Hand-over after the visit to the outpatient imaging group

They want a floor-standing tomosynthesis X-ray system with its own patient table, for small clinics that can't house or pay for a CT scanner. We expect to sell 120 a year.

**Patient and room**
- Patients up to 200 kg. The tabletop is to be no more than 550 mm above the floor, so that they can sit down and swing their legs up.
- At least 600 mm free above the middle of the tabletop during a scan.
- Everything, in any position, within 3.1 x 1.5 m of floor and 1.65 m high, so that staff can see over it. At most 350 kg, for upper floors.
- Staff must be able to see and reach the patient from one long side.

**Imaging**
- Any body region along 1.6 m of the table, without the patient shifting.
- Views spread over at least 30 degrees along the body and 20 across it, seen from the middle of the detector, in a scan of at most 15 s.
- 40 to 110 kV. About 40 patients a day.
- The detector is settled: a flat cassette of 460 x 460 x 15 mm, 4.2 kg, with a field of 430 x 430 mm.

**Site and safety**
- One ordinary 120 V, 15 A socket; 1,500 W.
- IEC 60601-1, 60601-1-3 and 60601-2-54. Moving parts mustn't trap fingers against the table, and staff must be able to free a patient when the power fails.
- Wiped down with disinfectant every day.

**Cost:** 45,000 dollars at the works, detector included.

We build as any medical equipment maker does: machining, sheet metal, welding, finishing and electrical assembly in house; castings, forgings, extrusions, gears, rubber, composites, circuit boards, and moulded, formed or printed plastics from suppliers.

---

**Two viewing directions in a small room**

The views must spread both along and across the body. One tube moved both ways would need, for 20 degrees across at about 0.9 m, a side travel of 2 x 0.9 x tan 10° = 0.32 m, on an extra axis at the top of the machine. I use five small cold-cathode tubes side by side and switch between them. They stand 6 degrees apart, about as close as heads 90 mm wide allow. One tilting axis then gives the spread along the body.

Something must also travel. The field covers 430 mm, so 1.6 m of reach needs at least 1.17 m of travel. A moving table of 2.7 m would sweep 3.9 m of floor, and the room gives 3.1. So the table stands still, and a carriage with detector and tubes travels 1,400 mm under it.

Rails on the floor would have to be levelled to the table in every clinic. I hang the carriage on two size 20 profile rails on the beams' inner faces, so the detector follows the tabletop. With 520 mm between block centres and 77 mm blocks, the stroke takes 1,997 mm; the rails are 2,010.

The tubes ride on an arch. A single leg would leave the crown cantilevered across the table, so there are two: a closed one on the far side for cables and high-voltage tank, and an open one of 25 mm steel tube on the near side, to look and reach through. The tilt axis lies 340 mm above the floor: the far bearing's housing, 84 mm across, then passes 4 mm under the strip that hides the drive's rack below the far beam.

**The table when someone sits on its edge**

The worst case is 200 kg sitting on the edge at mid-length: about 2.1 kN on one beam. Each beam is 40 x 60 x 5 box in S355 steel, 2,564 mm long. The patient gives 2.1 x 2.56 / 4 = 1.34 kN m, and carriage and dead weight about 0.3 more. With the screw holes taken out, the section modulus is about 10.4 cm³: some 160 N/mm² against a yield of 355. The beam dips about 9 mm then, but about 3.5 under a patient lying down. A deeper beam would raise the top or crowd the detector, so I accept that.

Carriage and arch weigh about 200 kg by estimate. Hung at mid-table they would bend the beams by 4 mm. Four sprung ball castors, preloaded to 300 N each, take 1.2 of the 2.0 kN and leave under 2 mm.

Welding bows the beams. So the rail seats, and the rack's seat under the far beam, are flat bars that are stitch-welded on first and milled afterwards. The top is a bought carbon sandwich: stiff, and nearly clear to X-rays.

**An arch that wants to fall over**

The arch weighs about 93 kg, with its centre some 0.6 m above the axis. At 18 degrees it pulls with 93 x 9.81 x 0.6 x sin 18° = 170 N m. A size 60 planetary reducer gives 44 N m; a 20-tooth pinion on a 240-tooth sector makes that 44 x 12 x 0.9 = 475 N m. The 200 W servo, through 256:1, can give more than the reducer bears, so its current is limited. Its power-off brake holds the arch.

Gravity loads the teeth with 170 / 0.24 = 0.71 kN, or about 93 N/mm² at their roots (12 mm face, module 2). The pinion would hang far out on the reducer's shaft, so a bridge with a ball bearing carries its outer end. The arch changes sides near upright, in mid-scan, and crosses the teeth's backlash: 0.08 x 997 / 240 = 0.33 mm at the focus, besides the reducer's own play. An encoder on the trunnion sees the true angle.

Two locating bearings about half a metre apart would fight each other. A clamped pair of 6008s locates the far trunnion; the near one sits in a spherical bearing that aligns itself and slides. The seats of both housings are bored on the welded chassis in one clamping.

Travel uses the same servo, a 40:1 reducer and a 48-tooth pinion: 0.64 x 40 x 0.9 / 0.048 = 480 N. Stopping 200 kg from 100 mm/s within 9 mm takes about 110 N. The contact bumpers give 15 mm. That leaves 6 mm, or 60 ms, for bumper, relay and brake to respond, which is to be tested.

**Tube heads on a wall socket**

The inverter draws 5 kW in pulses, which the socket can't give. A bank of 22 mF at 400 V stores ½ x 0.022 x 400² = 1.76 kJ and recharges between them. When its contactor drops, 1 kilohm empties it to 60 V in 42 s.

Each tube stands in oil in an extruded aluminium housing lined with lead. The anode's radius is 18 mm and the liner's 35.8, so at 110 kV the surface sees 110 / (18 x ln(35.8/18)) = 8.9 kV/mm; the oil is rated 60 kV across 2.5 mm. A rubber diaphragm takes up the oil's expansion, and a 65 °C switch stops exposures. The window and a filter put 3.5 mm of aluminium in the beam.

The crown is aluminium plate, because mass up there costs tilt torque. A head lifts out from above with its plugs on.

Mains and signals reach the carriage in two energy chains under the table's edges. Five cables pass through the far trunnion's 25 mm bore, and for 36 degrees of turn they need no slip ring.

**Covers at 120 a year**

Here the cost target decides. Injection tools for the large shells would never pay back at 120 a year. These are pressure-formed ABS, or polycarbonate under the crown, from one-sided tools, which asks for draft and round edges; simpler covers are laser-cut and bent hot, and the faceted ones are printed in nylon. Only the foot housings (480 a year) and the leg's sleeve shells (240 of each hand) are moulded.

**Assembly and service**

The carriage is built on the bench. The table frame is lowered over it, and the yokes hang it on the guide blocks, with peeled shims. Then come detector, closed leg, crown and open leg; the crown is aimed, and doweled last. The drive housing parts through the pivot, so it comes off with the arch in place.

**Against the brief**

- 200 kg: met by calculation for the beams. They stay below yield, and 470 / 160 = 2.9 against tensile strength is above the 2.5 that IEC 60601-1 asks at least. S235 tube of the same size would dip just as far, but give only 360 / 160 = 2.25. The bought top and the whole table are to be tested.
- Tabletop 490 mm high: met. There is no lift, which keeps the table cheap and low but makes staff stoop.
- Floor 2,742 x 1,343 mm, height 1,460 mm at worst: met.
- Mass about 300 kg: met by estimate, to be weighed.
- Free height 743 mm upright and about 665 at full tilt, under the camera's pod: met.
- Reach 1,400 + 430 = 1,830 mm: met.
- Views over about 40 degrees along and 27 across: met.
- Scan 36 / 2.8 = 13 s: met.
- Detector: met; it lies in a tray under four clamps.
- 120 V, 1,500 W: the transformer is rated for 1,500 VA, but the draw depends on the capacitor bank's charger, so it is to be tested; inrush is limited, and to be tested too.
- 40 to 110 kV: met by the tank's rating; insulation to be tested.
- View and reach from one side: met, through and beside the open leg, which is about 200 mm wide; the tabletop's middle is 343 mm from its edge.
- Trapping: along the table's far edge the carriage leaves gaps of 6 mm or less, and the closed leg passes at over 50, which is too little for a hand, as IEC 60601-1 asks for over 100: not met. On the near side the leg's tubes pass the side rail at about 30 mm, which frees a finger but not a hand. There I rely on the drives backing off at excess load, which is too little for a hand: not met. Before release the tubes need contact edges that stop the drives and still leave a finger 25 mm beside the rail. That leaves 30 - 25 = 5 mm toward the rail, less than the 9 mm in which the carriage stops, so the edges must sit on the tubes' flanks. How they pass the braces there, and how their leads get from the turning leg to the safety relay, has still to be worked out, and the stop is then to be tested. The closed leg needs such edges too, and there 50 - 25 = 25 mm is room enough to stop. The model doesn't have these edges. Under the near edge the guide rail lies open, and its blocks stop 10 mm from the stop blocks, where a finger can be caught: not met. A guard has to be added there.
- Power failure: a battery lifts one brake at a time, so that the arch can be pushed clear by hand. Whether the tilt gives way easily enough through 3,072:1 is to be tested, also against the 170 N m at full tilt; if not, it needs a lower ratio, or springs that carry part of the arch's weight.
- Forty patients a day, and disinfectant on the paint, the bare ABS and polycarbonate, and the acrylic: to be tested.
- The IEC standards: to be tested. The weak spot for leakage is the cathode's own stem, where about 54 mm of steel stands instead of lead.
- 45,000 dollars: not costed; every piece has to be priced before release. Formed and printed covers, and one servo type for both axes, serve it.

design.py (build123d, millimetres) builds the pieces and their assembly, and ends with product, the parts list, where each made piece names the folder of its shop programs. Its other words: bodies: what moves as one, the first standing still; joins: how the copies of a body hold; joints: a tree, each at 0 in the pose drawn; stops: copies that meet at the end of a range; couples: gears, screws, belts and cables; cables: drawn only; order: each copy with the way it comes from, and how far; show: about six seconds of the product at work; carries: the load of its use; yearly: how many are made in a year; spec: the ratings, loads, sizes and flows of such a product; drives: what moves each axis; tools: tool points with their payload; unit: two parts of one bought reducer or screw. Part 1 of 6:

FILE: design.py
from functools import cache
from math import acos, atan2, cos, degrees, hypot, pi, radians, sin, sqrt, tan

from build123d import *


# ---- Axes. The carriage's frame stands on the floor under the tilt axis, the arch's frame on that axis.
CARRIAGE_X, STROKE = -460, 700
PIVOT_Z, TILT, TILT_LIMIT = 340, 17.5, 18

# ---- Covers
WALL, PANEL_WALL, MOULD_WALL, PRINT_WALL, FACE_T, DRAFT, GAP = 3, 2.9, 2.5, 2, 2, 1.5, 0.3
SLOT_TRAVEL = 2  # the room along a slot for a screw or a peg
SHUT_OFF = 3  # the lean of a moulding's open side, where cavity and core shut on each other

# ---- Table
TOP_X, TOP_BOW, TOP_Y, TOP_Z, TOP_EDGE, TOP_CORE, CORE_Y = 1322, 14, 343, 490, 10, 18, 215
BEAM_X, BEAM_Y, BEAM_Z, BEAM_W, BEAM_H, BEAM_WALL = 1282, 290, 420, 40, 60, 5
SCREW_WAY = 10.5  # lets a screw through a beam's other wall
TOP_SCREW_X, TOP_HOLE, TOP_WASHER, WASHER_WAY = 1100, 7.9, (5.3, 15, 2), 17.5  # the top is located by its middle screws; the outer ones float under thick DIN 7349 washers
TRIM_HOLE, SIDE_RAIL_HOLE, SIDE_RAIL_SINK = 5.2, 6.5, (12, 3)  # trims and side rails are located by their middle screws too, and their other holes take up the pitch's scatter
BEAM_OUT = BEAM_Y + BEAM_W
PLUG_T = 12
POST_W, POST_D, POST_WALL, POST_TOP, POST_Y, STUB_Y = 50, 30, 4, 479, 305, 220
TIE_W, TIE_H, TIE_WALL, TIE_Z = 25, 40, 2, (96, 398)
SOLE_Z, SOLE_T, FOOT_X = 26, 12, 1297
LEG_SEAM, LEG_Y, LEG_LOW, LEG_SPLIT, LEG_ROUND = 1319, 342, 22, 262, 12
LEG_OUT, LEG_IN = BEAM_X + POST_W + WALL, BEAM_X - PANEL_WALL
ARCHWAY_Y, ARCHWAY_Z, BOSS_D = 203, 72, 16
HOUSING_W, HOUSING_D, HOUSING_Z = 146, 36, (150, 195)
BUMPER_X, BUMPER_Y, BUMPER_Z = 1291, 270, (146, 215)
TRIM_X, STRIP_Z, STRIP_H, STRIP_T, STRIP_SEAT = 1259, 457.5, 17, 4, 10
TRIM = [(0, 420), (13, 420), (13, 448.8), (10, 448.8), (10, 451), (2.5, 451), (2.5, 464), (10, 464), (10, 466.2), (15, 466.2), (15, 473), (12, 479.5), (0, 479.5)]
TRIM_VOIDS = [[(2.5, 425), (10.5, 425), (10.5, 433), (2.5, 433)], [(2.5, 436), (10.5, 436), (10.5, 446.3), (7.5, 446.3), (7.5, 448.5), (2.5, 448.5)],
              [(2.5, 466.5), (7.5, 466.5), (7.5, 468.7), (12.5, 468.7), (12.5, 472.5), (10.4, 477), (2.5, 477)]]
SIDE_RAIL_X, SIDE_RAIL_Z, SIDE_RAIL_H, SIDE_RAIL_T, SIDE_RAIL_SEAT, CLIP_L = 1021, 429, 18, 6, 13, 76
INLET_Y, INLET_Z, INLET_W, INLET_H = 200, 170, 70, 44
CONSOLE, PENDANT, EXPOSURE = (60, INLET_Z), (60, 125), (0, 215)  # sockets in the head leg
TABLE_STOP_Y, TABLE_STOP_Z, BUTTON_HOLE = -200, 445, 22.5  # a stop button at each end of the table
LEAD_CLIP_L, LEAD_CLIP_H, LEAD_CLIP_BORE, LEAD_CLIP_WALL, LEAD_CLIP_STAND, LEAD_CLIP_PITCH = 16, 8, 4.2, 1.2, 4, 200  # stick-on clips, between the rail seat's stitch welds
SEAT_LANE = (LEAD_CLIP_STAND - BEAM_Y, 445.5)  # there they hold the foot-end button's lead on the near beam, clear of the guide blocks

# ---- Travel: size 20 profile rails on milled seats, module 2 rack
RAIL_X, RAIL_Z, RAIL_W, RAIL_PITCH, GUIDE_H, BLOCK_L, BLOCK_W, BLOCK_HOLES = 1005, 425, 20, 60, 30, 77, 44, (36, 32)
BLOCK_THREAD = 6  # the depth of a standard size 20 block's M5 holes
RAIL_SEAT_X, RAIL_SEAT_H, RAIL_SEAT_T, LEDGE = 1030, 30, 8, 2
SHIM_T, SENSOR_GAP = 1, 4  # laminated shims take up what welding leaves; the switches trip 2 before the buffers
RAIL_Y, RAIL_LOW = BEAM_Y - RAIL_SEAT_T, RAIL_Z - RAIL_W / 2
YOKE_X, YOKE_T, YOKE_Z, YOKE_PAD_L, YOKE_PAD_T, YOKE_FEET = 260, 15, (409, 444), 56, 8, (-100, 160)
YOKE_Y = RAIL_Y - GUIDE_H - SHIM_T - YOKE_PAD_T
BUFFER_L, STOP_T, STOP_H, STOP_Y, SENSOR_Y, SENSOR_Z = 10, 15, 25, 219, 226, 421
STOP_X, STOP_Z = STROKE + YOKE_X + BLOCK_L / 2 + BUFFER_L, RAIL_LOW + STOP_H / 2
MODULE, BACKLASH, TILT_BACKLASH, TRAVEL_TEETH, TILT_TEETH, SECTOR_TEETH, RACK_TEETH = 2, 0.12, 0.04, 48, 20, 240, 239
RACK_W, RACK_H, RACK_Y, PINION_X = 20, 20, 303, -190
RACK_SEAT_W, RACK_SEAT_T, RACK_Z = BEAM_W, 15, 408  # the rack's back lies on a face that is milled with the far rail's ledge
RACK_L, RACK_LINE = RACK_TEETH * pi * MODULE, RACK_Z - RACK_H + MODULE
TRAVEL_Z = RACK_LINE - TRAVEL_TEETH * MODULE / 2
TRAVEL_RATIO, TILT_RATIO = 40, 256

# ---- Under the table's far edge a fixed strip hides the rack, and the carriage fills the room outside it to within 4
FINGER_GAP, RACK_GUARD_X, RACK_GUARD_Y, RACK_GUARD_Z, RACK_GUARD_T = 4, 1150, BEAM_Y + RACK_SEAT_W, (386, 416), 4
NOSE_X, NOSE_BACK, NOSE_TAIL, NOSE_TOP, NOSE_STEP, NOSE_STEP_Y = 411, 268, 150, BEAM_Z - FINGER_GAP, RACK_GUARD_Z[0] - FINGER_GAP, RACK_GUARD_Y + RACK_GUARD_T + FINGER_GAP
CONTACT_T, CONTACT_LOW = 20, 360  # the bumper gives 15, and the carriage stops in 9

# ---- Two energy chains lie on their sides under the top's edges, each with both runs and its bend in one trough: mains on the far side, signals on the near
CHAIN_R, CHAIN_W, CHAIN_T, CHAIN_INSIDE, CHAIN_X, CHAIN_Z = 28, 22, 12.5, (10, 16), 315, 466
TONGUE_L, TONGUE_T, BRACKET_L, BRACKET_PITCH = 26, 3, 15, 12
TROUGH_X, TROUGH_Y, TROUGH_Z, TROUGH_T, TROUGH_TOP, TROUGH_LIP = (-450, 1100), 216, 451, 1.5, 475, 8
CABLE_TRAY_X, CABLE_TRAY_Y, FEED_Y = (-1130, -451), 240, 262  # narrower, so that the detector lifts out at the head end
TROUGH_FLOOR, TROUGH_WALL = TROUGH_Z + TROUGH_T, BEAM_Y - TROUGH_T
CHAIN_START, FIXED_Y = CHAIN_X + TONGUE_L / 2 + BRACKET_L, TROUGH_WALL - CHAIN_T / 2
MOVING_Y = FIXED_Y - 2 * CHAIN_R
MAINS_D, SIGNAL_D, NETWORK_D, CHAIN_LANES = 4, 4.5, 5, (0, -5, 5)  # three cores or cables to a chain: 13.5 at most in its 16
DECK_WAY, DECK_WAY_D = (283, 112), 26

# ---- Carriage chassis
CHASSIS_X, BASE_Z, BASE_T, PLATE_T, DECK_Z, DECK_T, DECK_X = 300, 40, 4, 8, 387, 6, 322
FRONT_Y, REAR_Y, DRIVE_Y = -140, 277, 356
FLOOR_Z, DECK_TOP = BASE_Z + BASE_T, DECK_Z + DECK_T
GUSSET_X, GUSSET_H, CASTOR_X, CASTOR_Y, CASTOR_FLANGE = 284, 195, 261, (-122, 320), 4
SHELF_X, SHELF_Y, SHELF_POST, SHELF_T = 262, (-122, 228), 160, 2
SHELF_TOP = FLOOR_Z + SHELF_POST + SHELF_T
DETECTOR, DETECTOR_T, DETECTOR_PLAY, TRAY_X, TRAY_POST, TRAY_T, CLAMP_LIP = 460, 15, 0.2, 250, 35, 2, 3  # ISO 4090 cassette for a field of 430 x 430
DETECTOR_Z = DECK_TOP + TRAY_POST + TRAY_T

# ---- Tilt bearings and drive
BEARING_D, BEARING_OD, BEARING_B = 40, 68, 15  # far side, locating: two 6008 with a KM8 locknut and a DIN 472 ring
SPHERE_D, SPHERE_OD, SPHERE_B, SPHERE_C, SPHERE_PLAY = 53, 62, 28, 22, 0.03  # near side, self-aligning and floating: GE 40
CARTRIDGE_D, CARTRIDGE_L, CARTRIDGE_FLANGE, CARTRIDGE_T, CARTRIDGE_PCD, CARTRIDGE_LIP, RING_SEAT, FAR_PILOT = 84, 96, 118, 10, 104, 5, 7.5, 90
SPACER_L = CARTRIDGE_L - CARTRIDGE_LIP - RING_SEAT - 2 * BEARING_B
FLANGE_D, FLANGE_T, FLANGE_PCD, PILOT_D, PILOT_L, CABLE_BORE = 88, 10, 72, 46, 4, 25
SEAT_PLAY, EDGE_BREAK, DOWEL_D, DOWEL_SLIP, DOWEL_PCD = 0.1, 0.5, 8, 8.05, 70
WELD_STOCK, SPOT_FACE = 3, (122, 0.5)  # left in the walls' seats until the chassis is welded; the far housing's flange bears on a spot face
JOURNAL_D, RELIEF_D = BEARING_D + 0.015, BEARING_D - 0.1  # m5, and free between the two seats
NEAR_GAP, FAR_GAP, NUT_THREAD, TRUNNION_L, ENCODER_D, ENCODER_H = 3, 1, 11, 125, 36, 20
NEAR_SHOULDER, FAR_SHOULDER = 6, FAR_GAP + RING_SEAT
NEAR_SEAT_END, FAR_SEAT_END = NEAR_SHOULDER + SPHERE_B, FAR_GAP + CARTRIDGE_L - CARTRIDGE_LIP
THREAD_END = FAR_SEAT_END + NUT_THREAD
NEAR_Y, FAR_Y = FRONT_Y + PLATE_T - CARTRIDGE_L - NEAR_GAP, DRIVE_Y + PLATE_T + FAR_GAP
SECTOR_Y, SECTOR_T, SECTOR_HALF, SECTOR_HUB = FAR_Y + FLANGE_T, 12, 26.25, 52
TILT_Z = PIVOT_Z - (SECTOR_TEETH + TILT_TEETH) * MODULE / 2
SHAFT_D, SHAFT_L, SHAFT_SEAT, KEY_W, KEY_TOP, PINION_HUB, PINION_L, REDUCER_PILOT, REDUCER_PCD, REDUCER_L, MOTOR_PCD = 14, 35, 5, 5, 9.3, 11, 31, 40, 52, 96, 70  # size 60 planetary reducer, DIN 6885 key
STEADY_D, STEADY_OD, STEADY_B = 30, 42, 7  # a 6806 in a bridge carries the tilt pinion's outer end
BRIDGE_LIP_D, STEADY_PLAY = 40, 0.7  # it floats between the bridge's lip and the pinion's shoulder
BRIDGE_SPACER, BRIDGE_X, BRIDGE_SINK = 25, 49, 3
BRIDGE_Y = DRIVE_Y + PLATE_T + BRIDGE_SPACER
STEADY_AT = BRIDGE_Y - DRIVE_Y - SHAFT_SEAT
TILT_STOP_ANGLE, TILT_STOP_R, TILT_STOP_W, TILT_STOP_T, TILT_STOP_H, TILT_BUFFER_D, TILT_BUFFER_L = 20, 222, 40, 20, 33, 30, 20

# ---- Carriage covers
BODY_X, BODY_Y, BODY_LOW, BODY_ROUND, CENTRE_X, COVER_TOP = 335, -168, 27, 22, 70, 407
BOWL_Z, BOWL_R, RIM_R, RIM_Y, LAND_Y, BOWL_X, CREASE, CREASE_SEAM = 678, 520, (476, 505), -230, -213, 142, 39.5, (2, 0.7)
FACET_Y, FACET_TRIM, FACET_EDGE = -160, 2, [(305, BOWL_X), (337, 255), (COVER_TOP, 276)]
CENTRE_PROFILE = [(BODY_Y, BODY_LOW), (BODY_Y, 228), (-155, 317), (-159, 348), (-155, COVER_TOP)]
LAP_X, LAP_END, LAP_POST = 24, 12, FRONT_Y - BODY_Y - 2 * FACE_T  # a strip behind the seam between the centre covers
SKIRT_X, SKIRT_Z, SKIRT_H, SHROUD_D, SHROUD_RING = 190, 63, 64, 99, 108
VENTS = [(90 + 55 * k, 240) for k in range(4)]
PEDESTAL_X, PEDESTAL_LOW, PEDESTAL_R, PEDESTAL_TOP, PEDESTAL_POST, BUTTON_X = 260, 30, 178, 508, 35, 30
PEDESTAL_Y, WING_HEEL, WING_Y = DRIVE_Y + PLATE_T + PEDESTAL_POST + WALL, BODY_X - BODY_ROUND + 2, (FACET_Y + 1, RACK_Y - RACK_W / 2 - FINGER_GAP)
NOSE_Y = (WING_Y[1] + GAP, DRIVE_Y + PLATE_T - 1)
PEDESTAL_SHOULDER = [(PEDESTAL_X, 332), (196, 414)]
RELEASE_D, RELEASE_L = 16, 40  # the brakes' release switch, on the drive housing's head-end shoulder
FILLER_STEPS = [(354.5, 400.5), (348, 445)]  # face and lower edge: within 6 of the side rail and of the table's edge, too narrow for a finger
NOSE_RIDGE_Y = FILLER_STEPS[0][0] + 5  # the gap filler slides past it when the drive cover comes off

# ---- Crown: arcs about the tilt axis, then a straight tail that runs down into the closed leg
CROWN_X, CROWN_T, TRUSS_T, LID_T, END_T = 88, 8, 4, 2, 12
CROWN_R, BAND_R, TRUSS_R, UNDER_R, BEVEL_R = 1098, 936, 982, 898, 926
END_ANGLE, TAIL_ANGLE, TAIL_END = -18.2, 55, -370
TAIL_OUT, TAIL_BAND, TAIL_TRUSS, TAIL_UNDER, TAIL_BEVEL = 927, 765, 786, 742, 760
CROWN_OUT = CROWN_X + CROWN_T + TRUSS_T
TRUSS_RIBS, RIB_W = [(-13.2, -17.2), (-9.8, -7.6), (-2.2, -4.6), (2.2, 4.6), (9.8, 7.6), (13.6, 16.4), (18.8, 22.8)], 11
TUBE_ANGLES, SEAT_R, SEAT_T, SEAT_W, WINDOW_POST, WINDOW_HALF = (-12, -6, 0, 6, 12), 942, 10, 90, 45, 15.5
POD_X, POD, POD_GROOVE = 134, [(38, 900), (38, 978), (74, 1028), (60, 1052)], (26, 966)
UNDER_STEP_Z, UNDER_STEP, JOGGLE_L = 767, 2, 4

# ---- Tube heads, measured from the focus: x toward the anode, z away from the tilt axis
CASE_X, CASE_Z, CASE_W, CASE_TOP_W, CASE_KNEE, CAVITY_D, RECEPTACLE_Z = (-53, 78.5), (-45, 84), 90, 76, 38, (77, 65), 46
LINER_T, LINER_PLAY, PORT_D, WINDOW_D, WINDOW_T = 2.5, 0.2, 30, 38, 2.5
SCREEN_X, SCREEN_T, SCREEN_HOLE, SCREEN_PITCH = 73, 2, 3, 14  # the liner's earthed end stands 18 from the link's screws, as its wall does from the anode
RUBBER_T, SQUEEZED, CAP_T, FRAME_T, VENT_CAP_T = 1, 0.8, 6, 5, 3
FOCUS_R, CAP_X = SEAT_R + SEAT_T - CASE_Z[0], CASE_X[0] - SQUEEZED - CAP_T
ENVELOPE_D, ENVELOPE_ID, ENVELOPE_X, SEAL_D, SEAL_WALL, SEAL_L = 36, 30, (-39, 33), 33.5, 0.5, 10
ANODE_ANGLE, ANODE_END, TARGET_D, TARGET_T, CUP_TIP, STEM_D, STEM_END, LEAD_BORE = 16, 50, 12, 2, 14, 12, 72, 7
CLOCK_D, CLOCK_Z, LINK_Z, LINK_W, LINK_T = 3, -12, 8, 14, 3
RECEPTACLE_D, RECEPTACLE_END, PLUG_END, PLUG_X, OUTLET_L, OUTLET_ANGLE, ANODE_LEAD_D = 36, -69, -85, -76.5, 30, 50, 12
SHIELD_X, OIL_WAY = CASE_X[0] + 4, 1
HOOD_X, HOOD_LOW, HOOD_T, HOOD_PLAY, HOOD_SCREW_Z = (-87.5, -50), 16, 2, 0.1, 58
COLLIMATOR_D, COLLIMATOR_FLANGE, COLLIMATOR_LIP, FILTER_D, FILTER_T, SHUTTER = 46, 54, 4, 32, 1, (72, 60, 26)

# ---- Open leg: two leaning trusses of 25 mm tube
TUBE_D, TUBE_WALL, TRUSS_X, LEAN, WELD_GAP, BEND_R = 25, 2, 59.5, 1, 0.4, 60
CROSS_R, CROSS_L, HUB_BAR_Y, HUB_BAR_L = (1079, 948), (200, 192), (-430, -368), 158  # the inner tubes pass the side rail at over 25, at any tilt
CROSS_FLAT, CROSS_RECESS, PLUG_SCREW_ANGLE = 2, (18, 6), 18
BOW_Y, BOW_Z, KNEE_Y, KNEE_Z = -632, 470, -525, (590, 338)
RUNG_Z, BRACE_Z = ((659, 617), (287, 308)), ((797, 835), (210, 180))
HUB_D, HUB_END, HUB_FLANGE_D, HUB_FLANGE_T, HUB_PLUG_Y = 56, -470, 84, 10, -452
SLEEVE = [(-638, 655), (-496, 598), (-496, 333), (-632, 301), (-657, 365), (-657, 595)]
SLEEVE_X, SLEEVE_ROUND = 25, 4

# ---- Closed leg
BACK_CENTRE, BACK_R, LEG_X, INNER_Y, LOWER_Y, BULGE_X, LEG_BOTTOM, SHELL_ROUND = (-230, 400), 912, 110, 435, 408, 178, -85, 8
SEAM_Z, SEAM_ANGLE = 492, 23.6
CHEEK_T, PIVOT_PLATE_Y, PIVOT_PLATE_T, RIB_T, BAFFLE_Z = 6, 420, 10, 10, 580
CHEEK_X = CROWN_X - SHIM_T - CHEEK_T
INNER_RIBS, BACK_RIBS, SHELL_SCREW_X = (641, 525, 359), (24.5, 4, -6, -21), 45
TAB_X, TAB_W, TAB_R = 56, 20, 60  # tabs reach under the seam of the leg's inner face
LENS_ANGLES, LENS_W, LENS_T, LENS_SLOT = (-26, 26.5), 46, 4, 17
TANK_X, TANK_Y, TANK_Z = CHEEK_X - SHIM_T, (470, 610), (120, 320)
TANK_OUT_PITCH, TANK_OUT_Y = 52, (578, 533)  # five receptacles in two rows, with 10 between their union nuts
LEAD_WAY_X, LEAD_WAY_Y, LEAD_WAY_PITCH, LEAD_WAY_D, BAFFLE_WAY, BAFFLE_WAY_D, BAFFLE_Y = 28, 605, 24, 17, (58, 585), 36, (480, 625)

# ---- Screws: pitch, clearance hole; head diameter and height by standard
PITCH = {3: 0.5, 4: 0.7, 5: 0.8, 6: 1, 8: 1.25, 10: 1.5, 12: 1.75}
CLEAR = {3: 3.4, 3.5: 3.9, 4: 4.5, 5: 5.5, 6: 6.6, 8: 9, 10: 11}
HEADS = {"ISO4762": {3: (5.5, 3), 4: (7, 4), 5: (8.5, 5), 6: (10, 6), 8: (13, 8), 10: (16, 10)}, "ISO7380": {3: (5.7, 1.65), 4: (7.6, 2.2), 5: (9.5, 2.75), 6: (10.5, 3.3), 8: (14, 4.4)},
         "ISO10642": {4: (8.96, 2.48), 5: (11.2, 3.1)}, "TAPPING": {3.5: (6.6, 2.9)}}
PILOT_HOLE = 2.8

X, Y, Z = Vector(1, 0, 0), Vector(0, 1, 0), Vector(0, 0, 1)
SIDES, SLOPE = (1, -1), tan(radians(DRAFT))
UP, DOWN = (Align.CENTER, Align.CENTER, Align.MIN), (Align.CENTER, Align.CENTER, Align.MAX)


# ======================================== Places ========================================

def spot(point, way):
    """A place whose z points along way: a screw there has its head on that side."""
    return Plane(point, z_dir=way).location


def radial(angle, r=0, x=0, y=0):
    """A place in the arch, r from the tilt axis, with z pointing outward; angles run from upright toward the closed leg."""
    return Rot(-angle, 0, 0) * Pos(x, y, r)


def in_arch(angle, r, y=0):
    """(y, z) of such a place."""
    at = radial(angle, r, 0, y).position
    return at.Y, at.Z


def tail(along, out):
    return in_arch(TAIL_ANGLE, out, along)


def on_back(angle, r=BACK_R):
    """A place on the closed leg's back, so many degrees above its widest point."""
    return Pos(0, *BACK_CENTRE) * radial(90 - angle, r)


def on_bowl(r, angle=None, x=None, z=None):
    """(x, z) on a circle about the centre of the carriage's curved surround."""
    x = r * sin(radians(angle)) if angle is not None else sqrt(r * r - (BOWL_Z - z) ** 2) if x is None else x
    return x, BOWL_Z - sqrt(r * r - x * x)


def ring(d, count, first=0):
    return [(d / 2 * cos(radians(first + k * 360 / count)), d / 2 * sin(radians(first + k * 360 / count))) for k in range(count)]


def corners(x, y):
    return [(a * x, b * y) for a in SIDES for b in SIDES]


def each(frames, places):
    return [frame * place for frame in frames for place in places]


def on_trough_wall(side, *along):
    return [spot((x, side * TROUGH_WALL, TROUGH_TOP - 8), -side * Y) for x in along]


TURNED = [Location(), Rot(0, 0, 180)]  # the far side and the foot end, then the near side and the head end
CARRIAGE = Pos(CARRIAGE_X, 0, 0)
ARCH = CARRIAGE * Pos(0, 0, PIVOT_Z) * Rot(0, TILT, 0)
OUTWARD, INWARD, FLIPPED = Rot(-90, 0, 0), Rot(90, 0, 0), Rot(180, 0, 0)  # z toward +y, toward -y, and down

# Table
BEAM_SCREWS = [spot((BEAM_X + POST_WALL, POST_Y, BEAM_Z + BEAM_H / 2 + s * 12), X) for s in SIDES]
RAIL_SCREWS = [spot(((k + 0.5) * RAIL_PITCH, RAIL_Y - 9, RAIL_Z), -Y) for k in range(-17, 17)]
STOP_SCREWS = [spot((s * (STOP_X + STOP_T / 2), STOP_Y, STOP_Z + t * 6.5), -Y) for s in SIDES for t in SIDES]
TRIM_SCREWS = [spot((k * 400, BEAM_OUT + 2.5, STRIP_Z), Y) for k in range(-3, 4)]
CAP_SCREWS = [spot((s * (TRIM_X + 8), BEAM_OUT + 2.5, STRIP_Z), Y) for s in SIDES]
SIDE_RAIL_SCREWS = [spot((k * (SIDE_RAIL_X + 2 - CLIP_L / 2), BEAM_OUT + SIDE_RAIL_SEAT + SIDE_RAIL_T, SIDE_RAIL_Z), Y) for k in (-1, 0, 1)]
RACK_SCREWS = [spot((PINION_X + (k - 3.5) * 200, RACK_Y, BEAM_Z + BEAM_WALL), Z) for k in range(8)]
RACK_GUARD_SCREWS = [spot(((k - 2.5) * 400, RACK_GUARD_Y + RACK_GUARD_T, RACK_GUARD_Z[1] - 6), Y) for k in range(6)]
TROUGH_SCREWS = {s: on_trough_wall(s, -400, -100, 200, TROUGH_X[1] - 12) for s in SIDES}  # none where the chain's fixed run lies
TROUGH_EARTHS = {s: on_trough_wall(s, TROUGH_X[0] + 20) for s in SIDES}
CABLE_TRAYS = [Location(), Pos(sum(CABLE_TRAY_X), 0) * TURNED[1]]
CABLE_TRAY_SCREWS = {s: on_trough_wall(s, CABLE_TRAY_X[0] + 60, sum(CABLE_TRAY_X) / 2, CABLE_TRAY_X[1] - 60) for s in SIDES}
CABLE_TRAY_EARTHS = {s: on_trough_wall(s, CABLE_TRAY_X[0] + 20, CABLE_TRAY_X[1] - 20) for s in SIDES}
FIXED_BRACKETS = {s: Pos(CHAIN_X, s * TROUGH_WALL, CHAIN_Z) * Rot(90 + s * 90, 0, 0) for s in SIDES}
MOVING_BRACKETS = {s: Pos(CHAIN_X, s * (MOVING_Y - CHAIN_T / 2), CHAIN_Z) * Rot(90 - s * 90, 0, 0) for s in SIDES}
BRACKET_SCREWS = [spot((s * BRACKET_PITCH / 2, TONGUE_T, 0), Y) for s in SIDES]
LEG_SCREWS = [spot((LEG_OUT, s * 120, z), X) for z in (140, 235, 300) for s in SIDES]
PANEL_SCREWS = [spot((LEG_IN, s * POST_Y, 405), -X) for s in SIDES]
HOUSING_Y = LEG_Y - HOUSING_W / 2
HOUSING_SCREWS = [spot((BEAM_X, s * 14, 178), X) for s in SIDES]
TIES = [Pos(BEAM_X + TIE_W / 2, 0, z) for z in TIE_Z]
SOLE_EARTH, BEAM_EARTHS = Pos(BEAM_X + 38, (STUB_Y + POST_Y) / 2, SOLE_Z + SOLE_T), {s: spot((-1245, s * BEAM_Y, 432), -s * Y) for s in SIDES}
TOP_MIDDLE = spot((20, BEAM_OUT - 11, BEAM_Z + BEAM_H - BEAM_WALL), -Z)  # beside the rack and the side rail's screw
TOP_OUTER = [spot((s * TOP_SCREW_X, BEAM_Y + BEAM_W / 2, BEAM_Z + BEAM_H - BEAM_WALL), -Z) for s in SIDES]
TOP_SCREWS = [TOP_MIDDLE, *TOP_OUTER]
INLET_SCREWS = [spot((LEG_OUT + 2, -INLET_Y + s * (INLET_W / 2 + 7), INLET_Z), X) for s in SIDES]
TABLE_STOPS, CONSOLE_SOCKETS = [spot((s * LEG_OUT, TABLE_STOP_Y, TABLE_STOP_Z), s * X) for s in SIDES], [spot((-LEG_OUT, *at), -X) for at in (CONSOLE, PENDANT, EXPOSURE)]

# Carriage
NEAR_CARTRIDGE, FAR_CARTRIDGE = Pos(0, FRONT_Y + PLATE_T, PIVOT_Z) * INWARD, Pos(0, DRIVE_Y + PLATE_T, PIVOT_Z) * INWARD
CARTRIDGES = [NEAR_CARTRIDGE, FAR_CARTRIDGE]
CARTRIDGE_SCREWS = [Pos(*p) * FLIPPED for p in ring(CARTRIDGE_PCD, 4, 45)]
TRAVEL_DRIVE, TILT_DRIVE = Pos(PINION_X, REAR_Y, TRAVEL_Z) * OUTWARD, Pos(0, DRIVE_Y, TILT_Z) * OUTWARD * Rot(0, 0, -90)
DRIVES = [TRAVEL_DRIVE, TILT_DRIVE]
REDUCER_SCREWS = [Pos(*p, PLATE_T) for p in ring(REDUCER_PCD, 4, 45)]
MOTOR_SCREWS = [Pos(*p, -REDUCER_L - 7) * FLIPPED for p in ring(MOTOR_PCD, 4, 45)]
TRAVEL_PINION = TRAVEL_DRIVE * Rot(0, 0, -90 - degrees(CARRIAGE_X / (TRAVEL_TEETH * MODULE / 2)))
TILT_PINION = TILT_DRIVE * Rot(0, 0, -TILT * SECTOR_TEETH / TILT_TEETH + 180 / TILT_TEETH)
ENCODER_SCREWS, ENCODER_SET_SCREW = [Pos(s * 38, 0, CARTRIDGE_L + ENCODER_H) for s in SIDES], spot((0, ENCODER_D / 2 + 6, 18), Y)
CASTORS = [Pos(s * CASTOR_X, y, BASE_Z) * Rot(0, 0, 90) for s in SIDES for y in CASTOR_Y]
CASTOR_SCREWS = [Pos(0, s * 30, -CASTOR_FLANGE) * FLIPPED for s in SIDES]
DECK_SCREWS = [Pos(s * x, y + PLATE_T / 2, DECK_TOP) for s in SIDES for x in (150, 285) for y in (FRONT_Y, REAR_Y)]
YOKES = [Pos(s * YOKE_X, 0, 0) for s in SIDES]
YOKE_SCREWS = [Pos(0, y, YOKE_Z[1]) for y in YOKE_FEET]
BLOCK_SCREWS = [spot((x, YOKE_Y, RAIL_Z + z), -Y) for x, z in corners(BLOCK_HOLES[0] / 2, BLOCK_HOLES[1] / 2)]
TRAY_POSTS = [Pos(s * (TRAY_X - 9), y, DECK_TOP) * Rot(0, 0, 90 - s * 90) for s in SIDES for y in (-110, 200)]
DETECTOR_CLAMPS = each(TRAY_POSTS, [Pos(0, 0, TRAY_POST + TRAY_T)])
SHELF_POSTS = [Pos(x, y, FLOOR_Z) for x, y in ((250, 85), (-250, 85), (0, -112), (75, 212))]
FANS, FAN_HOLES = [Pos(0, y, FLOOR_Z) for y in (-45, 65)], 82.5
TILT_SENSORS = [spot((s * 120 * sin(radians(SECTOR_HALF + 19)), SECTOR_Y - SENSOR_GAP, PIVOT_Z - 120 * cos(radians(SECTOR_HALF + 19))), Y) for s in SIDES]
TILT_STOPS = [Pos(0, SECTOR_Y + SECTOR_T / 2, PIVOT_Z) * Rot(0, -s * (SECTOR_HALF + TILT_STOP_ANGLE), 0) * Pos(s * TILT_BUFFER_L, 0, -TILT_STOP_R) * Rot(0, -s * 90, 0) for s in SIDES]
BRIDGE_SPACERS = [Pos(s * BRIDGE_X, DRIVE_Y + PLATE_T, TILT_Z - 7) for s in SIDES]
SPACER_SCREWS = [spot((0, BRIDGE_SPACER + PLATE_T - BRIDGE_SINK, s * 10), Y) for s in SIDES]
BRIDGE_SCREWS = each(BRIDGE_SPACERS, SPACER_SCREWS)
PEDESTAL_POSTS = [spot((s * x, DRIVE_Y + PLATE_T, z), Y) for s in SIDES for x, z in ((215, 70), (215, 300), (75, 60))]
STOP_BUTTON = Pos(BUTTON_X, DRIVE_Y, PEDESTAL_TOP) * Rot(-DRAFT, 0, 0) * Pos(0, 23.5, 0)
SHOULDER = [Vector(-x, DRIVE_Y, z) for x, z in PEDESTAL_SHOULDER]
RELEASE_SWITCH = Plane((SHOULDER[0] + SHOULDER[1]) / 2, x_dir=SHOULDER[1] - SHOULDER[0], z_dir=(SHOULDER[1] - SHOULDER[0]).cross(Y)).location * Rot(-DRAFT, 0, 0) * Pos(0, 24, 0)
SKIRT_SCREWS = [spot((CHASSIS_X + WALL, y + PLATE_T / 2, SKIRT_Z), X) for y in (FRONT_Y, DRIVE_Y)]
SKIRTS = [Location(), Pos(0, 0, 2 * SKIRT_Z) * Rot(0, 180, 0)]
CENTRE_SCREWS = [spot((13, BODY_Y, z), -Y) for z in (58, 203)]
WRAP_SCREWS = [spot((121, BODY_Y - WALL, 156), -Y), *(spot((284, DRIVE_Y + PLATE_T + WALL, z), Y) for z in (115, 235))]
FACET_SCREWS = [spot((x, FRONT_Y - 5, z), -Y) for x, z in (on_bowl(491, 21), on_bowl(491, 34))]
RIM_SCREW = spot((on_bowl(491, CREASE)[0], LAND_Y - 5, on_bowl(491, CREASE)[1]), -Y)
RIM_PEGS = [spot((x, LAND_Y, z), -Y) for x, z in (on_bowl(491, 26), on_bowl(491, 52))]
WING_SCREWS = [Pos(310, y, DECK_TOP + WALL) for y in (-60, 190)]
WINGS = [Location(), Pos(0, sum(WING_Y), 0) * Rot(0, 0, 180)]
LOOP_POSTS, LOOP_FOOT = [Location(), Pos(2 * CHAIN_X, 0) * TURNED[1]], 6
LOOP_POST_SCREWS = each(LOOP_POSTS, [Pos(CHAIN_X, y, DECK_TOP + WALL + LOOP_FOOT) for y in (104, 130)])
LOOP_NUTS = [Plane((CHAIN_X + s * BRACKET_PITCH / 2, MOVING_Y - CHAIN_T / 2 - 8, CHAIN_Z), x_dir=Z, z_dir=-Y).location for s in SIDES]
DECK_WAYS = [Pos(DECK_WAY[0], s * DECK_WAY[1], DECK_TOP) for s in SIDES]
GUARD_SCREWS = [spot((PINION_X - 67, REAR_Y + PLATE_T + 4, TRAVEL_Z + s * 11), Y) for s in SIDES]
NOSE_SCREWS = [spot((NOSE_BACK + 15, NOSE_Y[0] + WALL, z), Y) for z in (300, 360)]
CONTACT_LEAD, NOSE_LEAD = spot((NOSE_X, 345, 371), -X), spot((325, NOSE_Y[0], 345), -Y)
CHASSIS_EARTHS = [Pos(x, 115, FLOOR_Z) for x in (185, 150)]
SEQUENCER_PLUGS = {name: (-55 + 22 * (k % 6), 33 if k < 6 else -33) for k, name in enumerate(("arch", "tilt limit 1", "tilt limit 2", "travel limit 1", "travel limit 2", "computer", "supply", "fan 1", "fan 2", "inverter", "safety", "amplifiers"))} | {"detector": (64, 5)}
SEQUENCER, SEQUENCER_SIZE = Pos(160, 140, SHELF_TOP - SHELF_T + 8), (150, 90)

# Supplies and controls: where each stands, its size, and its sockets on top
AMPLIFIER_SOCKETS = [(-55, 0), (-25, 0), (5, 0), (30, 0), (55, 0), (-40, 16), (42, 16), (-10, 16), (18, 16)]
UNITS = {
    "Line filter": (Pos(255, 190, FLOOR_Z) * Rot(0, 0, 90), (110, 70, 60), [(15, -27), (-30, 15), (40, 15)]),
    "Capacitor bank": (Pos(-175, 170, FLOOR_Z), (190, 130, 100), [(-5, -30), (65, -30), (75, 25)]),
    "Bank fuse": (Pos(150, 207, FLOOR_Z), (60, 26, 40), [(-18, 0), (18, 0)]),
    "Bank contactor": (Pos(140, 160, FLOOR_Z), (90, 50, 60), [*((x, y) for y in (-12, 12) for x in (-32, 0, 32)), (16, 12)]),
    "Dump resistor": (Pos(140, 248, FLOOR_Z), (110, 30, 30), [(45, 0)]),
    "Inverter": (Pos(165, -35, FLOOR_Z), (200, 160, 100), [(-70, 50), (-20, 60), (28, 60), (4, 60), (43, 60)]),
    "Exposure relay": (Pos(150, 78, FLOOR_Z), (90, 45, 60), [(36, -12), (18, -12), (-36, -12), (22, 12)]),
    "Brake release": (Pos(-175, 255, FLOOR_Z), (110, 36, 70), [(45, 8), (45, -8), (25, -8), (-45, -8)]),
    "Inrush limiter": (Pos(-68, -50, FLOOR_Z) * Rot(0, 0, 90), (80, 34, 55), [(25, 0), (-25, 0)]),
    "Drive supply": (Pos(-150, -68, SHELF_TOP), (190, 100, 45), [(30, 8), (75, 8)]),
    "Control supply": (Pos(-150, 68, SHELF_TOP), (160, 80, 35), [(-72, -8), (65, -15), (-40, -20), (20, -25), (50, 20), (68, 25), (-68, 25)]),
    "Computer": (Pos(-165, 170, SHELF_TOP), (150, 100, 40), [(-30, -30), (65, -5), (50, 30), (20, -30), (0, 30), (65, 15)]),
    "Contactor": (Pos(-10, -55, SHELF_TOP) * Rot(0, 0, 90), (70, 45, 60), [(-24, 12), (-24, -12), (0, -12), (24, 0)]),
    "Safety relay": (Pos(50, -55, SHELF_TOP) * Rot(0, 0, 90), (90, 45, 60), [(x, y) for y in (-12, 12) for x in (36, 18, 0, -18, -36)]),
    "Travel amplifier": (Pos(170, -92, SHELF_TOP), (140, 52, 40), AMPLIFIER_SOCKETS),
    "Tilt amplifier": (Pos(170, -28, SHELF_TOP), (140, 52, 40), AMPLIFIER_SOCKETS),
}
TRANSFORMER, TRANSFORMER_D, TRANSFORMER_H, TRANSFORMER_SOCKETS = Pos(-180, -20, FLOOR_Z), 180, 95, [(40, -50), (0, 65), (60, 25), (-60, 25)]
SOCKET_H, UNIT_FOOT = 5, 2


def unit_screws(name):
    place, (length, width, _), _ = UNITS[name]
    return [place * Pos(s * (length / 2 + 7), s * (width / 2 - 8), UNIT_FOOT) for s in SIDES]


def board_posts(size):
    return [Pos(x, y) for x, y in corners(size[0] / 2 - 5, size[1] / 2 - 5)]


BASE_UNITS = ("Line filter", "Capacitor bank", "Bank fuse", "Bank contactor", "Dump resistor", "Inverter", "Exposure relay", "Brake release", "Inrush limiter")
BASE_UNIT_SCREWS = [p for name in BASE_UNITS for p in unit_screws(name)]
SHELF_UNIT_SCREWS = [p for name in UNITS if name not in BASE_UNITS for p in unit_screws(name)]

# Arch
NEAR_TRUNNION, FAR_TRUNNION = Pos(0, NEAR_Y, 0) * OUTWARD, Pos(0, FAR_Y, 0) * INWARD
FLANGE_HOLES, DOWELS = ring(FLANGE_PCD, 6, 30), ring(DOWEL_PCD, 2)
HUB_Y = NEAR_Y - FLANGE_T
SECTOR = Pos(0, SECTOR_Y, 0) * OUTWARD * Rot(0, 0, 90)
END, TAIL, SEAM = radial(END_ANGLE), radial(TAIL_ANGLE), Pos(0, INNER_Y, SEAM_Z) * Rot(-SEAM_ANGLE, 0, 0)
MODULES = [radial(angle, FOCUS_R) for angle in TUBE_ANGLES]
ALONG_TUBE = [Rot(0, 90, 0), Rot(0, -90, 0)]  # z toward the anode, z toward the cathode
SEAT_LOW = CASE_Z[0] - SEAT_T
CASE_SCREWS = [Pos(x, y, SEAT_LOW) * FLIPPED for x, y in corners(30, 37)]
CAP_HOLES, FILL_HOLE = [(s * y, z) for y, z in ((36, -36), (39.5, 34), (31, 76)) for s in SIDES], (26, 8)
VENT_CAP_X = CASE_X[1] + SQUEEZED + FRAME_T
VENT_CAP_SCREWS = [spot((VENT_CAP_X + VENT_CAP_T, y, z), X) for y, z in CAP_HOLES]
CASE_LEAN = (CASE_W - CASE_TOP_W) / 2 / (CASE_Z[1] - CASE_KNEE)
HOOD_SCREWS = [spot((CAP_X + CAP_T / 2, s * (CASE_W / 2 - CASE_LEAN * (HOOD_SCREW_Z - CASE_KNEE)), HOOD_SCREW_Z), (0, s, CASE_LEAN)) * Pos(0, 0, HOOD_PLAY + HOOD_T) for s in SIDES]
SEAT_SCREWS = [spot((s * (CROWN_X + CROWN_T), t * 22, SEAT_LOW + SEAT_T / 2), s * X) for s in SIDES for t in SIDES]
WINDOW_POSTS = [Pos(s * 42, 0, SEAT_LOW) * FLIPPED for s in SIDES]
SHUTTER_SCREWS = [Pos(s * 30, s * 22, SEAT_LOW - SHUTTER[2]) * FLIPPED for s in SIDES]
THERMOSTAT_SCREW, CASE_EARTH = Pos(45, 24, CASE_Z[1]), Pos(20, -24, CASE_Z[1])
RECEPTACLE = Pos(0, 0, RECEPTACLE_Z) * ALONG_TUBE[0]
LINK_SCREWS = [spot((ANODE_END + LINK_T, 0, z), X) for z in (LINK_Z, RECEPTACLE_Z)]
TAIL_DECK, TAIL_DECK_L = TAIL * Pos(0, -475, TAIL_BAND + 4), 150
TAIL_DECK_SCREWS = [spot((s * (CROWN_X + CROWN_T), t * 50, SEAT_T / 2), s * X) for s in SIDES for t in SIDES]
GATE_BOARD, GATE_BOARD_SIZE = TAIL_DECK * Pos(0, 0, SEAT_T + 10), (150, 120)
GATE_PLUGS = {**{f"tube {k + 1}": (28 - 21 * k, -53) for k in range(len(TUBE_ANGLES))}, "thermostats": (50, -53), "shutters": (64, -36), "return": (64, 12), "link": (46, 53), "light": (26, 53), "fan": (10, 53)}
ARCH_EARTHS, BAFFLE_EARTH, CROWN_EARTH = [spot((s * 50, PIVOT_PLATE_Y + PIVOT_PLATE_T, 80), Y) for s in SIDES], Pos(-62, 535, BAFFLE_Z), Pos(-7, 68, SEAT_T)
END_SCREWS = [END * spot((s * (CROWN_X + CROWN_T / 2), 0, r), -Y) for s in SIDES for r in (975, 1012, 1050)]
EARTH_BAR_X, EARTH_BAR_R, EARTH_BAR_T = -46, (984, 1056), 10
EARTH_BAR_SCREWS = [END * spot((EARTH_BAR_X, 0, r), -Y) for r in EARTH_BAR_R]
EARTH_TERMINALS = [END * spot((EARTH_BAR_X, END_T + EARTH_BAR_T, EARTH_BAR_R[0] + 11 + 10 * k), Y) for k in range(len(TUBE_ANGLES) + 1)]
CROSS_SCREWS = [END * spot((x, 2 * CROSS_FLAT - TUBE_D, r), -Y) for x, r in ((0, CROSS_R[0]), (51, CROSS_R[1]), (-51, CROSS_R[1]))]
LID_PLACES = [*(radial(angle, CROWN_R + LID_T) for angle in (-15.5, -6.5, 2.5, 11.5, 20)), *(TAIL * Pos(0, t, TAIL_OUT + LID_T) for t in (-470, -405))]
LID_X, LUG_SEAT = CROWN_X + CROWN_T / 2, 6
TRUSS_HOLES = [*(in_arch(a, TRUSS_R + 6) for a in (-16, -9.8, 9.8, 13.6, 18.4)), *(in_arch(a, 1083) for a in (-16.4, -10.5, -7.6, -4.6, 4.6, 7.6, 16.4, 21.8)), in_arch(-8.5, 1042),
               *(tail(t, 912) for t in (-505, -440, -392)), tail(-486, 875), *(tail(t, TAIL_TRUSS + 6) for t in (-434, -410))]
UNDER_HOLES = [*(in_arch(s * a, 968) for a in (3.4, 9.8, 16) for s in SIDES), tail(-396, 776)]
CHEEK_ALONG, CHEEK_OUT = (-345, -295), (810, 875)
CHEEK_HOLES, CHEEK_DOWELS = [tail(t, n) for t in CHEEK_ALONG for n in CHEEK_OUT], [tail(t, sum(CHEEK_OUT) / 2) for t in CHEEK_ALONG]
POD_SCREWS, POD_HOLE = [spot((CROWN_X, s * 52, 1043), -X) for s in SIDES], (50, 1031)  # the screws' heads stand between the tube heads
RIBS = [*(Pos(0, INNER_Y + 2 * WALL, z) * INWARD for z in INNER_RIBS), *(on_back(angle, BACK_R - WALL) for angle in BACK_RIBS)]
SHELL_SCREWS = {s: Pos(s * SHELL_SCREW_X, 0, -SHELL_SCREW_X * SLOPE) * Rot(0, s * DRAFT, 0) * Pos(0, 0, WALL) for s in SIDES}
TABS = RIBS[:len(INNER_RIBS)]
RIGHT_SHELL_SCREWS = each(TABS, [SHELL_SCREWS[1] * Pos(0, 0, WALL)]) + each(RIBS[len(TABS):], [SHELL_SCREWS[1]])
LENS_R = BACK_R
LENS_SCREWS = [on_back(angle, LENS_R + LENS_T) for angle in (BACK_RIBS[0], BACK_RIBS[-1])]
TANK_STRIPS, TANK_PITCH = [(y, sum(TANK_Z) / 2) for y in (TANK_Y[0] + 20, TANK_Y[1] - 20)], 140
TANK_HOLES = [(y, z + s * TANK_PITCH / 2) for y, z in TANK_STRIPS for s in SIDES]
LEG_FAN, LEG_FAN_HOLES = Pos(0, 522, BAFFLE_Z), 50

# Open leg, in the plane of one truss
TRUSSES = [Pos(s * TRUSS_X, 0, 0) * Rot(0, s * LEAN, 0) for s in SIDES]
CROSS_AT = [Vector(0, *in_arch(END_ANGLE, r, CROSS_FLAT - TUBE_D / 2)) for r in CROSS_R]
BOW = Edge.make_three_point_arc((0, HUB_BAR_Y[0], 0), (0, BOW_Y, BOW_Z), CROSS_AT[0])
KNEE = [Vector(0, HUB_BAR_Y[1], 0), Vector(0, KNEE_Y, KNEE_Z[1]), Vector(0, KNEE_Y, KNEE_Z[0]), CROSS_AT[1]]
EAR = 6  # a notched tube ends this far short of the axis of the tube that it meets


def on_bow(z):
    """The outer tube's centre and direction at a height."""
    centre = BOW.arc_center
    out = Vector(0, -sqrt(BOW.radius ** 2 - (z - centre.Z) ** 2), z - centre.Z)
    return centre + out, out.cross(X).normalized()


def on_knee(z):
    """The inner tube's centre and direction at a height."""
    a, b = KNEE[:2] if z < KNEE_Z[1] else KNEE[2:]
    return a + (b - a) * ((z - a.Z) / (b.Z - a.Z)), (b - a).normalized()


def rung_place(at, way):
    return Plane((0, at.Y, at.Z * cos(radians(LEAN))), x_dir=X, z_dir=way).location


def brace_place(level):
    a, b = on_bow(BRACE_Z[level][0])[0], on_knee(BRACE_Z[level][1])[0]
    return Plane(a, x_dir=X, z_dir=b - a).location

# ======================================== Features ========================================

def block(x, y, z, mode=Mode.ADD):
    """A box between two values on each axis."""
    with Locations((min(x), min(y), min(z))):
        Box(abs(x[1] - x[0]), abs(y[1] - y[0]), abs(z[1] - z[0]), align=Align.MIN, mode=mode)


def window(u, v, r, mode=Mode.SUBTRACT):
    """A rounded rectangle in the sketch, between two values on each axis."""
    with Locations(((u[0] + u[1]) / 2, (v[0] + v[1]) / 2)):
        RectangleRounded(abs(u[1] - u[0]), abs(v[1] - v[0]), r, mode=mode)


def bore(places, d, depth, start=0, mode=Mode.SUBTRACT):
    """A plain hole, or a boss, from start below each place."""
    with Locations(*[place * Pos(0, 0, -start) for place in places]):
        Cylinder(d / 2, depth, align=DOWN, mode=mode)


def clearance(places, size, depth, start=-1):
    bore(places, CLEAR[size], depth - start, start)


def long_row(places, size, wide, depth):
    """Clearance for a long row of screws: the usual hole in the middle, and wider ones for the others."""
    middle = len(places) // 2
    clearance([places[middle]], size, depth)
    bore(places[:middle] + places[middle + 1:], wide, depth + 1, -1)


def slotted(places, d, depth, along):
    """Short slots, for screws or pegs that lie far from the one that locates."""
    with BuildSketch(*[Plane(place.position, x_dir=along, z_dir=Plane(place).z_dir).offset(1) for place in places]) as slots:
        SlotCenterToCenter(SLOT_TRAVEL, d)
    extrude(slots.sketch, amount=-depth - 1, mode=Mode.SUBTRACT)


def tapped(places, size, start, depth):
    """A blind thread with its core hole and the drill's point."""
    core, end = size - PITCH[size], depth + 2 * PITCH[size]
    tool = revolved(((0, 1), (size / 2, 1), (size / 2, -depth), (core / 2, -depth), (core / 2, -end), (0, -end - 0.3 * core)))
    add([place * Pos(0, 0, -start) * tool for place in places], mode=Mode.SUBTRACT)


def drilled(places, d, depth):
    """A blind hole that ends in the drill's point."""
    add([place * revolved(((0, 1), (d / 2, 1), (d / 2, -depth), (0, -depth - 0.3 * d))) for place in places], mode=Mode.SUBTRACT)


def tapered(places, d, depth, start=0, mode=Mode.ADD):
    """A moulded boss: d across at start below each place, and wider by a degree of draft further down."""
    with Locations(*[place * Pos(0, 0, -start) for place in places]):
        Cone(d / 2 + depth * tan(radians(1)), d / 2, depth, align=DOWN, mode=mode)


def countersunk(places, size, depth):
    head, r = HEADS["ISO10642"][size][0] / 2, CLEAR[size] / 2
    add([place * revolved(((0, 0), (head, 0), (r, r - head), (r, -depth), (0, -depth))) for place in places], mode=Mode.SUBTRACT)


def sideways(points, x):
    """Places at (y, z) points on the face x, looking out from the middle."""
    return [spot((x, y, z), X if x > 0 else -X) for y, z in points]


@cache
def revolved(profile):
    """A round body about z, from its (radius, z) outline."""
    with BuildPart() as body:
        with BuildSketch(Plane.XZ):
            Polygon(*profile, align=None)
        revolve(axis=Axis.Z)
    return body.part


def sleeve_profile(inner, outer, length, lead=0.5):
    a, b = inner / 2, outer / 2
    return (a + lead, 0), (b - lead, 0), (b, lead), (b, length - lead), (b - lead, length), (a + lead, length), (a, length - lead), (a, lead)


def hollow_section(plane, w, h, wall):
    with BuildSketch(plane) as section:
        RectangleRounded(w, h, wall * 1.25)
        RectangleRounded(w - 2 * wall, h - 2 * wall, wall * 0.25, mode=Mode.SUBTRACT)
    return section.sketch


def bent_section(plane, path, thickness):
    """The section of a bent sheet whose middle line is path."""
    sides = [path.offset_2d(thickness / 2, side=side, closed=False) for side in (Side.LEFT, Side.RIGHT)]
    ends = [sorted((side @ 0, side @ 1), key=lambda p: (p - path @ 0).length) for side in sides]
    return plane * Face(Wire([*sides[0].edges(), *sides[1].edges(), *(Edge.make_line(a, b) for a, b in zip(*ends))]))


def folded(plane, points, thickness, radius):
    """That section, for straight legs with one inside radius."""
    with BuildLine() as path:
        FilletPolyline(*points, radius=radius + thickness / 2)
    return bent_section(plane, path.wire(), thickness)


def arc_band(inner, outer, first, last):
    """A piece of a ring in a (y, z) sketch, between two angles of the arch."""
    with BuildSketch() as band:
        with BuildLine():
            for r in (inner, outer):
                ThreePointArc(in_arch(first, r), in_arch((first + last) / 2, r), in_arch(last, r))
            for angle in (first, last):
                Line(in_arch(angle, inner), in_arch(angle, outer))
        make_face()
    return band.sketch


def facets(faces, inset):
    """The body behind flat faces, each a point and its outward normal, all set in by inset."""
    with BuildPart() as body:
        Box(4000, 4000, 4000)
        for point, normal in faces:
            normal = Vector(normal).normalized()
            split(bisect_by=Plane(Vector(point) - normal * inset, z_dir=normal), keep=Keep.BOTTOM)
    return body.part


def facet(a, b, c):
    """The face through three corners that run anticlockwise as seen from outside."""
    a, b, c = Vector(a), Vector(b), Vector(c)
    return a, (b - a).cross(c - a)


def rounded(core, r):
    """core grown by r, with round edges."""
    with BuildPart() as body:
        add(core)
        offset(amount=r, kind=Kind.ARC)
    return body.part


def mirrored(piece):
    with BuildPart() as other:
        add(piece.mirror(Plane.YZ))
    return other.part


def flipped(places):
    """The same places on the other side of the middle."""
    return [spot((-p.position.X, p.position.Y, p.position.Z), Vector(-Plane(p).z_dir.X, Plane(p).z_dir.Y, Plane(p).z_dir.Z)) for p in places]


def tooth_gaps(teeth, numbers, backlash):
    """The gaps that a hob cuts between involute teeth of 20 degrees; tooth 0 stands on +x."""
    pitch_r = teeth * MODULE / 2
    base, root, tip = pitch_r * cos(radians(20)), pitch_r - 1.25 * MODULE, pitch_r + 1.2 * MODULE
    involute = lambda r: tan(acos(base / r)) - acos(base / r)
    half = lambda r: (pi * MODULE + 2 * backlash) / 4 / pitch_r + involute(max(r, base)) - involute(pitch_r)
    start = max(base, root + 0.3 * MODULE)
    flank = [(r * cos(half(r)), r * sin(half(r))) for r in (start + (tip - start) * k / 4 for k in range(5))]
    other, floor = [(x, -y) for x, y in flank], flank[0][1] - 0.2 * MODULE
    with BuildSketch() as gap:
        with BuildLine():
            Spline(*flank)
            Spline(*other)
            Polyline(flank[0], (root, floor), (root, -floor), other[0])
            Line(flank[-1], other[-1])
        make_face()
    return [Rot(0, 0, (k + 0.5) * 360 / teeth) * gap.face() for k in numbers]


# ======================================== Table ========================================

@cache
def make_tabletop():
    with BuildPart() as top:
        with BuildSketch(Plane.XY.offset(TOP_Z)) as plan:
            with BuildLine():
                for s in SIDES:
                    ThreePointArc((s * TOP_X, -TOP_Y), (s * (TOP_X + TOP_BOW), 0), (s * TOP_X, TOP_Y))
                    Line((-TOP_X, s * TOP_Y), (TOP_X, s * TOP_Y))
            make_face()
            fillet(plan.vertices(), 18)
        extrude(amount=TOP_EDGE, dir=-Z)
        chamfer(top.edges().group_by(Axis.Z)[-1], 3)
        block((7 - BEAM_X, BEAM_X - 7), (-CORE_Y, CORE_Y), (TOP_Z - TOP_CORE, TOP_Z - TOP_EDGE))  # honeycomb core, as wide as the field
        bore(each(TURNED, TOP_SCREWS), 5, 8.5, BEAM_WALL)  # threaded inserts
    return top.part


@cache
def make_tabletop_washer():
    with BuildPart() as washer:
        inner, outer, t = TOP_WASHER
        extrude(tube_section(Plane.XY, outer, (outer - inner) / 2), amount=t)
    return washer.part


# The table's steel frame: two beams on two welded legs
def beam_body(side):
    wall_screws = TROUGH_SCREWS[side] + TROUGH_EARTHS[side] + CABLE_TRAY_SCREWS[side] + CABLE_TRAY_EARTHS[side] + each([FIXED_BRACKETS[side]], BRACKET_SCREWS) + [BEAM_EARTHS[side]]
    with BuildPart() as beam:
        extrude(hollow_section(Plane.YZ.shift_origin((0, BEAM_Y + BEAM_W / 2, BEAM_Z + BEAM_H / 2)), BEAM_W, BEAM_H, BEAM_WALL), amount=BEAM_X, both=True)
        for places, hole, way in (([TOP_MIDDLE], CLEAR[5], SCREW_WAY), (TOP_OUTER, TOP_HOLE, WASHER_WAY)):
            bore(places, hole, BEAM_WALL + 2, -1)
            bore(places, way, BEAM_WALL + 2, BEAM_WALL - BEAM_H - 1)
        bore(TRIM_SCREWS + CAP_SCREWS, 4, BEAM_WALL + 2, 1.5)
        bore(SIDE_RAIL_SCREWS, 5, BEAM_WALL + 2, SIDE_RAIL_SEAT + SIDE_RAIL_T - 1)
        bore(each([TURNED[side < 0]], wall_screws), 4, TONGUE_T + TROUGH_T + BEAM_WALL + 1)
    return beam.part


@cache
def make_near_beam():
    return beam_body(-1)


@cache
def make_far_beam():
    with BuildPart() as beam:
        add(beam_body(1))
        clearance(RACK_SCREWS, 5, BEAM_WALL + 1)
        bore(RACK_SCREWS, SCREW_WAY, BEAM_WALL + 2, BEAM_WALL - BEAM_H - 1)
    return beam.part


@cache
def make_rail_seat():
    with BuildPart() as seat:  # stitch-welded to its beam, then milled straight, with a ledge that the rail stands on
        block((-RAIL_SEAT_X, RAIL_SEAT_X), (RAIL_Y - LEDGE, BEAM_Y), (RAIL_Z - RAIL_SEAT_H / 2, RAIL_Z + RAIL_SEAT_H / 2))
        block((-RAIL_SEAT_X, RAIL_SEAT_X), (RAIL_Y - LEDGE, RAIL_Y), (RAIL_LOW, RAIL_LOW + RAIL_SEAT_H), Mode.SUBTRACT)
        bore(RAIL_SCREWS, 5, RAIL_SEAT_T + 2, 8)
        bore(STOP_SCREWS, 5, RAIL_SEAT_T + 2, RAIL_Y - STOP_Y - 1)
    return seat.part


@cache
def make_rack_seat():
    with BuildPart() as seat:  # stitch-welded under the far beam, and milled in the clamping in which the rail's seat is, with a shoulder for the rack's side
        block((-RAIL_SEAT_X, RAIL_SEAT_X), (BEAM_Y, RACK_GUARD_Y), (BEAM_Z - RACK_SEAT_T, BEAM_Z))
        block((-RAIL_SEAT_X, RAIL_SEAT_X), (BEAM_Y, RACK_Y + RACK_W / 2), (BEAM_Z - RACK_SEAT_T, RACK_Z), Mode.SUBTRACT)
        clearance(RACK_SCREWS, 5, BEAM_WALL + RACK_SEAT_T)
        bore([TOP_MIDDLE], SCREW_WAY - 1, RACK_SEAT_T + 2, BEAM_WALL - BEAM_H - RACK_SEAT_T - 1)
        tapped(RACK_GUARD_SCREWS, 4, RACK_GUARD_T, 10)
    return seat.part


@cache
def make_beam_plug():
    with BuildPart() as plug:
        with BuildSketch(Plane.YZ.offset(BEAM_X)):
            with Locations((BEAM_Y + BEAM_W / 2, BEAM_Z + BEAM_H / 2)):
                RectangleRounded(BEAM_W - 2 * BEAM_WALL - 0.2, BEAM_H - 2 * BEAM_WALL - 0.2, 2)
        extrude(amount=-PLUG_T)
        bore(BEAM_SCREWS, 10, 30)
    return plug.part


@cache
def make_leg_post():
    with BuildPart() as post:
        extrude(hollow_section(Plane((BEAM_X + POST_W / 2, POST_Y, SOLE_Z + SOLE_T)), POST_W, POST_D, POST_WALL), amount=POST_TOP - SOLE_Z - SOLE_T)
        clearance(BEAM_SCREWS, 10, POST_WALL + 1)
        bore(BEAM_SCREWS, 17.5, POST_WALL + 2, POST_WALL - POST_W - 1)
        bore(PANEL_SCREWS[:1], 4, POST_WALL + 2, WALL - 1)
    return post.part


@cache
def make_leg_stub():
    with BuildPart() as stub:
        extrude(hollow_section(Plane((BEAM_X + POST_W / 2, 0, SOLE_Z + SOLE_T)), POST_W, POST_D, POST_WALL), amount=TIE_Z[0] - TIE_H / 2 - SOLE_Z - SOLE_T)
    return stub.part


@cache
def make_leg_tie():
    with BuildPart() as tie:
        extrude(hollow_section(Plane.XZ, TIE_W, TIE_H, TIE_WALL), amount=POST_Y - POST_D / 2, both=True)
        bore([Pos(0, 0, -TIE_H / 2) * FLIPPED], 4.5, TIE_WALL + 2, -1)  # vent
    return tie.part


@cache
def make_sole():
    with BuildPart() as sole:
        with BuildSketch(Plane.XY.offset(SOLE_Z)):
            window((BEAM_X, BEAM_X + POST_W), (STUB_Y - POST_D / 2, POST_Y + POST_D / 2), 4, Mode.ADD)
            with Locations((FOOT_X, POST_Y)):
                Circle(6, mode=Mode.SUBTRACT)  # M12 for the levelling foot
        extrude(amount=SOLE_T)
        bore([SOLE_EARTH], 4, SOLE_T)
    return sole.part


@cache
def make_levelling_foot():
    with BuildPart() as foot:
        add(revolved(((0, 0), (33, 0), (35, 2), (35, 8), (14, 16), (6, 16), (6, 70), (0, 70))))
    return foot.part
